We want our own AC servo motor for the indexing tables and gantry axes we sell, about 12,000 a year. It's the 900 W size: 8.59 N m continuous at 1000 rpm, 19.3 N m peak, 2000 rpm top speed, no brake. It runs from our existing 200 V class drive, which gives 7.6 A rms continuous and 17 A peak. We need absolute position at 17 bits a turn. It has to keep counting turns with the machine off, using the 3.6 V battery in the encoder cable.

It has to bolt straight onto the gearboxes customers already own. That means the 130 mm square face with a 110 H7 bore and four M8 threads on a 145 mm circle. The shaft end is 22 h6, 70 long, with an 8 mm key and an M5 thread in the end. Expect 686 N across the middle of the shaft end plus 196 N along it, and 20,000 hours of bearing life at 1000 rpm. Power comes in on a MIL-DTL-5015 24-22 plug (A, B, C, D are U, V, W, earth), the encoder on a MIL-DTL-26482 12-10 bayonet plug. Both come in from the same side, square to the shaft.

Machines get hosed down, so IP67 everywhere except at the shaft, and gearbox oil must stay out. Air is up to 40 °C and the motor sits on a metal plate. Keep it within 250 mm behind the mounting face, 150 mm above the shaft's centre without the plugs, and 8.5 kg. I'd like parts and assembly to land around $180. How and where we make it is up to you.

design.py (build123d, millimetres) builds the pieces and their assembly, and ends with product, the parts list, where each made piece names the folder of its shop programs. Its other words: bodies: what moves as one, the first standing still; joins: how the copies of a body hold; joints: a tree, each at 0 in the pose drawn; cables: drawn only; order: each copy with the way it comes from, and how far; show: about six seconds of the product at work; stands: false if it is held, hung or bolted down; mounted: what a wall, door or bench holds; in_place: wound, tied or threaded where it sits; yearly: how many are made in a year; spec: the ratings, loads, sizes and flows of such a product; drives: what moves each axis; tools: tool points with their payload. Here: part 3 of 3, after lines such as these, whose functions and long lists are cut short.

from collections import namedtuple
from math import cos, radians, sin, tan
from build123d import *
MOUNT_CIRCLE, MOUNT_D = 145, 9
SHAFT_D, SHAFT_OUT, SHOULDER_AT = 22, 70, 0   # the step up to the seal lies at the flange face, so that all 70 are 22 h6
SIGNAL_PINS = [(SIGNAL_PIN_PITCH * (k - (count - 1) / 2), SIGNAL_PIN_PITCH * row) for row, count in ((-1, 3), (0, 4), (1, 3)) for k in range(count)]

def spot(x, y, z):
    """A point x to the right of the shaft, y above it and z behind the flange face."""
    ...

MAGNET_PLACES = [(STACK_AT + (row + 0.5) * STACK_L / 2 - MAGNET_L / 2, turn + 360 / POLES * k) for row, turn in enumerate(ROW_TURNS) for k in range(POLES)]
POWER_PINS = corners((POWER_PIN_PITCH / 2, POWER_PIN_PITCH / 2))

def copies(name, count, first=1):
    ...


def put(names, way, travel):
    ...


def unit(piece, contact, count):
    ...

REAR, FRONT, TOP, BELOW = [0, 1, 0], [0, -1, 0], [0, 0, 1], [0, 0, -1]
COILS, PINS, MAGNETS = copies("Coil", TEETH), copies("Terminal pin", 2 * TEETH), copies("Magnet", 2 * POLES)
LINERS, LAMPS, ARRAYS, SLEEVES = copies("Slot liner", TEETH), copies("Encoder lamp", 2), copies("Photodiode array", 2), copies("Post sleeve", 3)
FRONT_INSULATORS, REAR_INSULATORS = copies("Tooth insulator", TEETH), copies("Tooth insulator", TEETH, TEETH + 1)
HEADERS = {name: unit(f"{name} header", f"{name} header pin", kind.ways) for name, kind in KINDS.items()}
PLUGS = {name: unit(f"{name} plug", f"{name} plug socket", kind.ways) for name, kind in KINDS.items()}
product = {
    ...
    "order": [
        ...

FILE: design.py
        {"group": "wound stator", "steps": [
            {"put": ["@stator pack"]}, put(LINERS, REAR, 65), put(FRONT_INSULATORS, FRONT, 15), put(REAR_INSULATORS, REAR, 15), put(PINS, REAR, 15),
            {"put": COILS, "in_place": "wound"}, put("Connection board-1", REAR, 15)]},   # then its three leads are soldered in, and it is varnished and baked
        {"group": "rotor", "steps": [
            {"put": ["Shaft-1"]}, put("Balance plate-1", REAR, 130), put("@front rotor pack", REAR, 125), put("@rear rotor pack", REAR, 100),
            *[put(name, [-cos(radians(a)), 0, sin(radians(a))], 15) for name, (_, a) in zip(MAGNETS, MAGNET_PLACES)],
            put("Balance plate-2", REAR, 70), {"put": ["Magnet wrap-1"], "in_place": "wound"},   # then magnetised and balanced
            put(["Rear bearing inner ring-1", "Rear bearing outer ring-1"], REAR, 30)]},
        # the keeper is screwed down with the flange lying open on the bench; a sleeve through the seal's seat backs the inner ring while the shaft is pressed in
        {"group": "rotor on its flange", "steps": [
            {"put": ["Front flange-1"]}, put(["Front bearing inner ring-1", "Front bearing outer ring-1"], REAR, 20), put("Bearing keeper-1", REAR, 10),
            put(copies("Keeper screw", 4), REAR, 15), put("Front O-ring-1", REAR, 15), put("@rotor", REAR, 105), put("Snap ring-1", FRONT, 85)]},
        {"group": "bracket", "steps": [{"put": ["Rear bracket-1"]}, put(copies("Encoder dowel", 2), REAR, 15), put("Rear O-ring-1", FRONT, 15), put("Wave washer-1", FRONT, 20), put("Bearing O-ring-1", FRONT, 15)]},
        {"group": "pedestal", "steps": [{"put": ["Pedestal-1"]}, put("Receptacle gasket-1", BELOW, 40), put(unit("Power receptacle", "Power pin", len(POWER_PINS)), BELOW, 70),
                                        put(copies("Receptacle screw", 4), BELOW, 45)]},
        {"group": "carrier", "steps": [{"put": ["Encoder carrier-1"]}, put(SLEEVES, REAR, 20), put(LAMPS, REAR, 15)]},
        # the hub turns on its bore under a microscope while the disc is shifted in its glue until its tracks run true within 0.005; then the glue is cured
        {"group": "disc", "steps": [{"put": ["Disc hub-1"]}, put(["Code disc-1", "Turn-count magnet-1"], REAR, 10)]},
        # both gratings are placed by camera within 0.03 of the board's dowel holes
        {"group": "encoder head", "steps": [{"put": ["Encoder board-1"]}, put(copies("Turn sensor", 2), FRONT, 10), put("Encoder controller-1", REAR, 10), put(ARRAYS, FRONT, 10), put(HEADERS["Signal"], REAR, 10), put(HEADERS["Lamp"], REAR, 10)]},
        {"group": "cover", "steps": [{"put": ["Encoder cover-1"]}, put("Encoder receptacle gasket-1", TOP, 10), put(unit("Encoder receptacle", "Signal pin", len(SIGNAL_PINS)), TOP, 20),
                                     put(copies("Receptacle screw seal", 4), TOP, 15), put(copies("Encoder receptacle screw", 4), TOP, 20)]},
        {"put": ["Frame-1"]}, put("Dowel-1", FRONT, 10), put("Dowel-2", REAR, 10),
        put("@wound stator", REAR, 125), put("Stator pin-1", TOP, 15),   # the frame is at 180 C while the stator goes in, which gives 0.2 of play
        put(HEADERS["Power"], TOP, 15),   # its pins, crimped on the winding's leads, click in through the frame's open rear end
        put("@rotor on its flange", FRONT, 175), put(copies("Flange screw", 4), FRONT, 35),
        put("@bracket", REAR, 30), put(copies("Bracket screw", 4), REAR, 30), put("Oil seal-1", FRONT, 80),
        # each gasket is laid before the leads that pass through it are connected
        put("Pedestal gasket-1", TOP, 25), put("Earth lug-1", TOP, 10), put("Earth screw-1", TOP, 15), put(PLUGS["Power"], TOP, 15),
        put("@pedestal", TOP, 25), put(copies("Pedestal screw seal", 4), TOP, 30), put(copies("Pedestal screw", 4), TOP, 55),
        # the hub needs no key: the angle between disc and magnets is measured afterwards and stored in the board
        put("@carrier", REAR, 22), put("Gap shim-1", REAR, 15), put("@disc", REAR, 20), put("Hub screw-1", REAR, 20), put("@encoder head", REAR, 10), put(copies("Encoder screw", 3), REAR, 25),
        put(PLUGS["Lamp"], REAR, 10), put("Cover gasket-1", REAR, 30), put(PLUGS["Signal"], REAR, 10), put("@cover", REAR, 30), put(copies("Cover screw", 4), REAR, 55),
        put("Key-1", TOP, 10),
    ],
    "show": [{"move": {"shaft": 90}, "seconds": 0.8}, {"move": {"shaft": 180}, "seconds": 0.8}, {"move": {"shaft": 1080}, "seconds": 2.4}, {"move": {"shaft": 0}, "seconds": 2}],
    "stands": False,
    "mounted": ["Front flange-1"],
    "spec": {
        # 230 V is the drive's supply, and IP67 holds but for the shaft's passage and open receptacles
        "grams": 7400, "volts": 230, "watts": 900, "ip": 67,
        "mates": [["Front flange-1", f"PCD {MOUNT_CIRCLE}"]],
        "loads": [{"on": "Shaft-1", "newtons": 686, "way": BELOW, "at": spot(0, 0, -SHAFT_OUT / 2)}, {"on": "Shaft-1", "newtons": 196, "way": REAR, "at": spot(0, 0, -SHAFT_OUT)},
                  {"joint": "shaft", "newton_metres": 19.3}],
    },
}
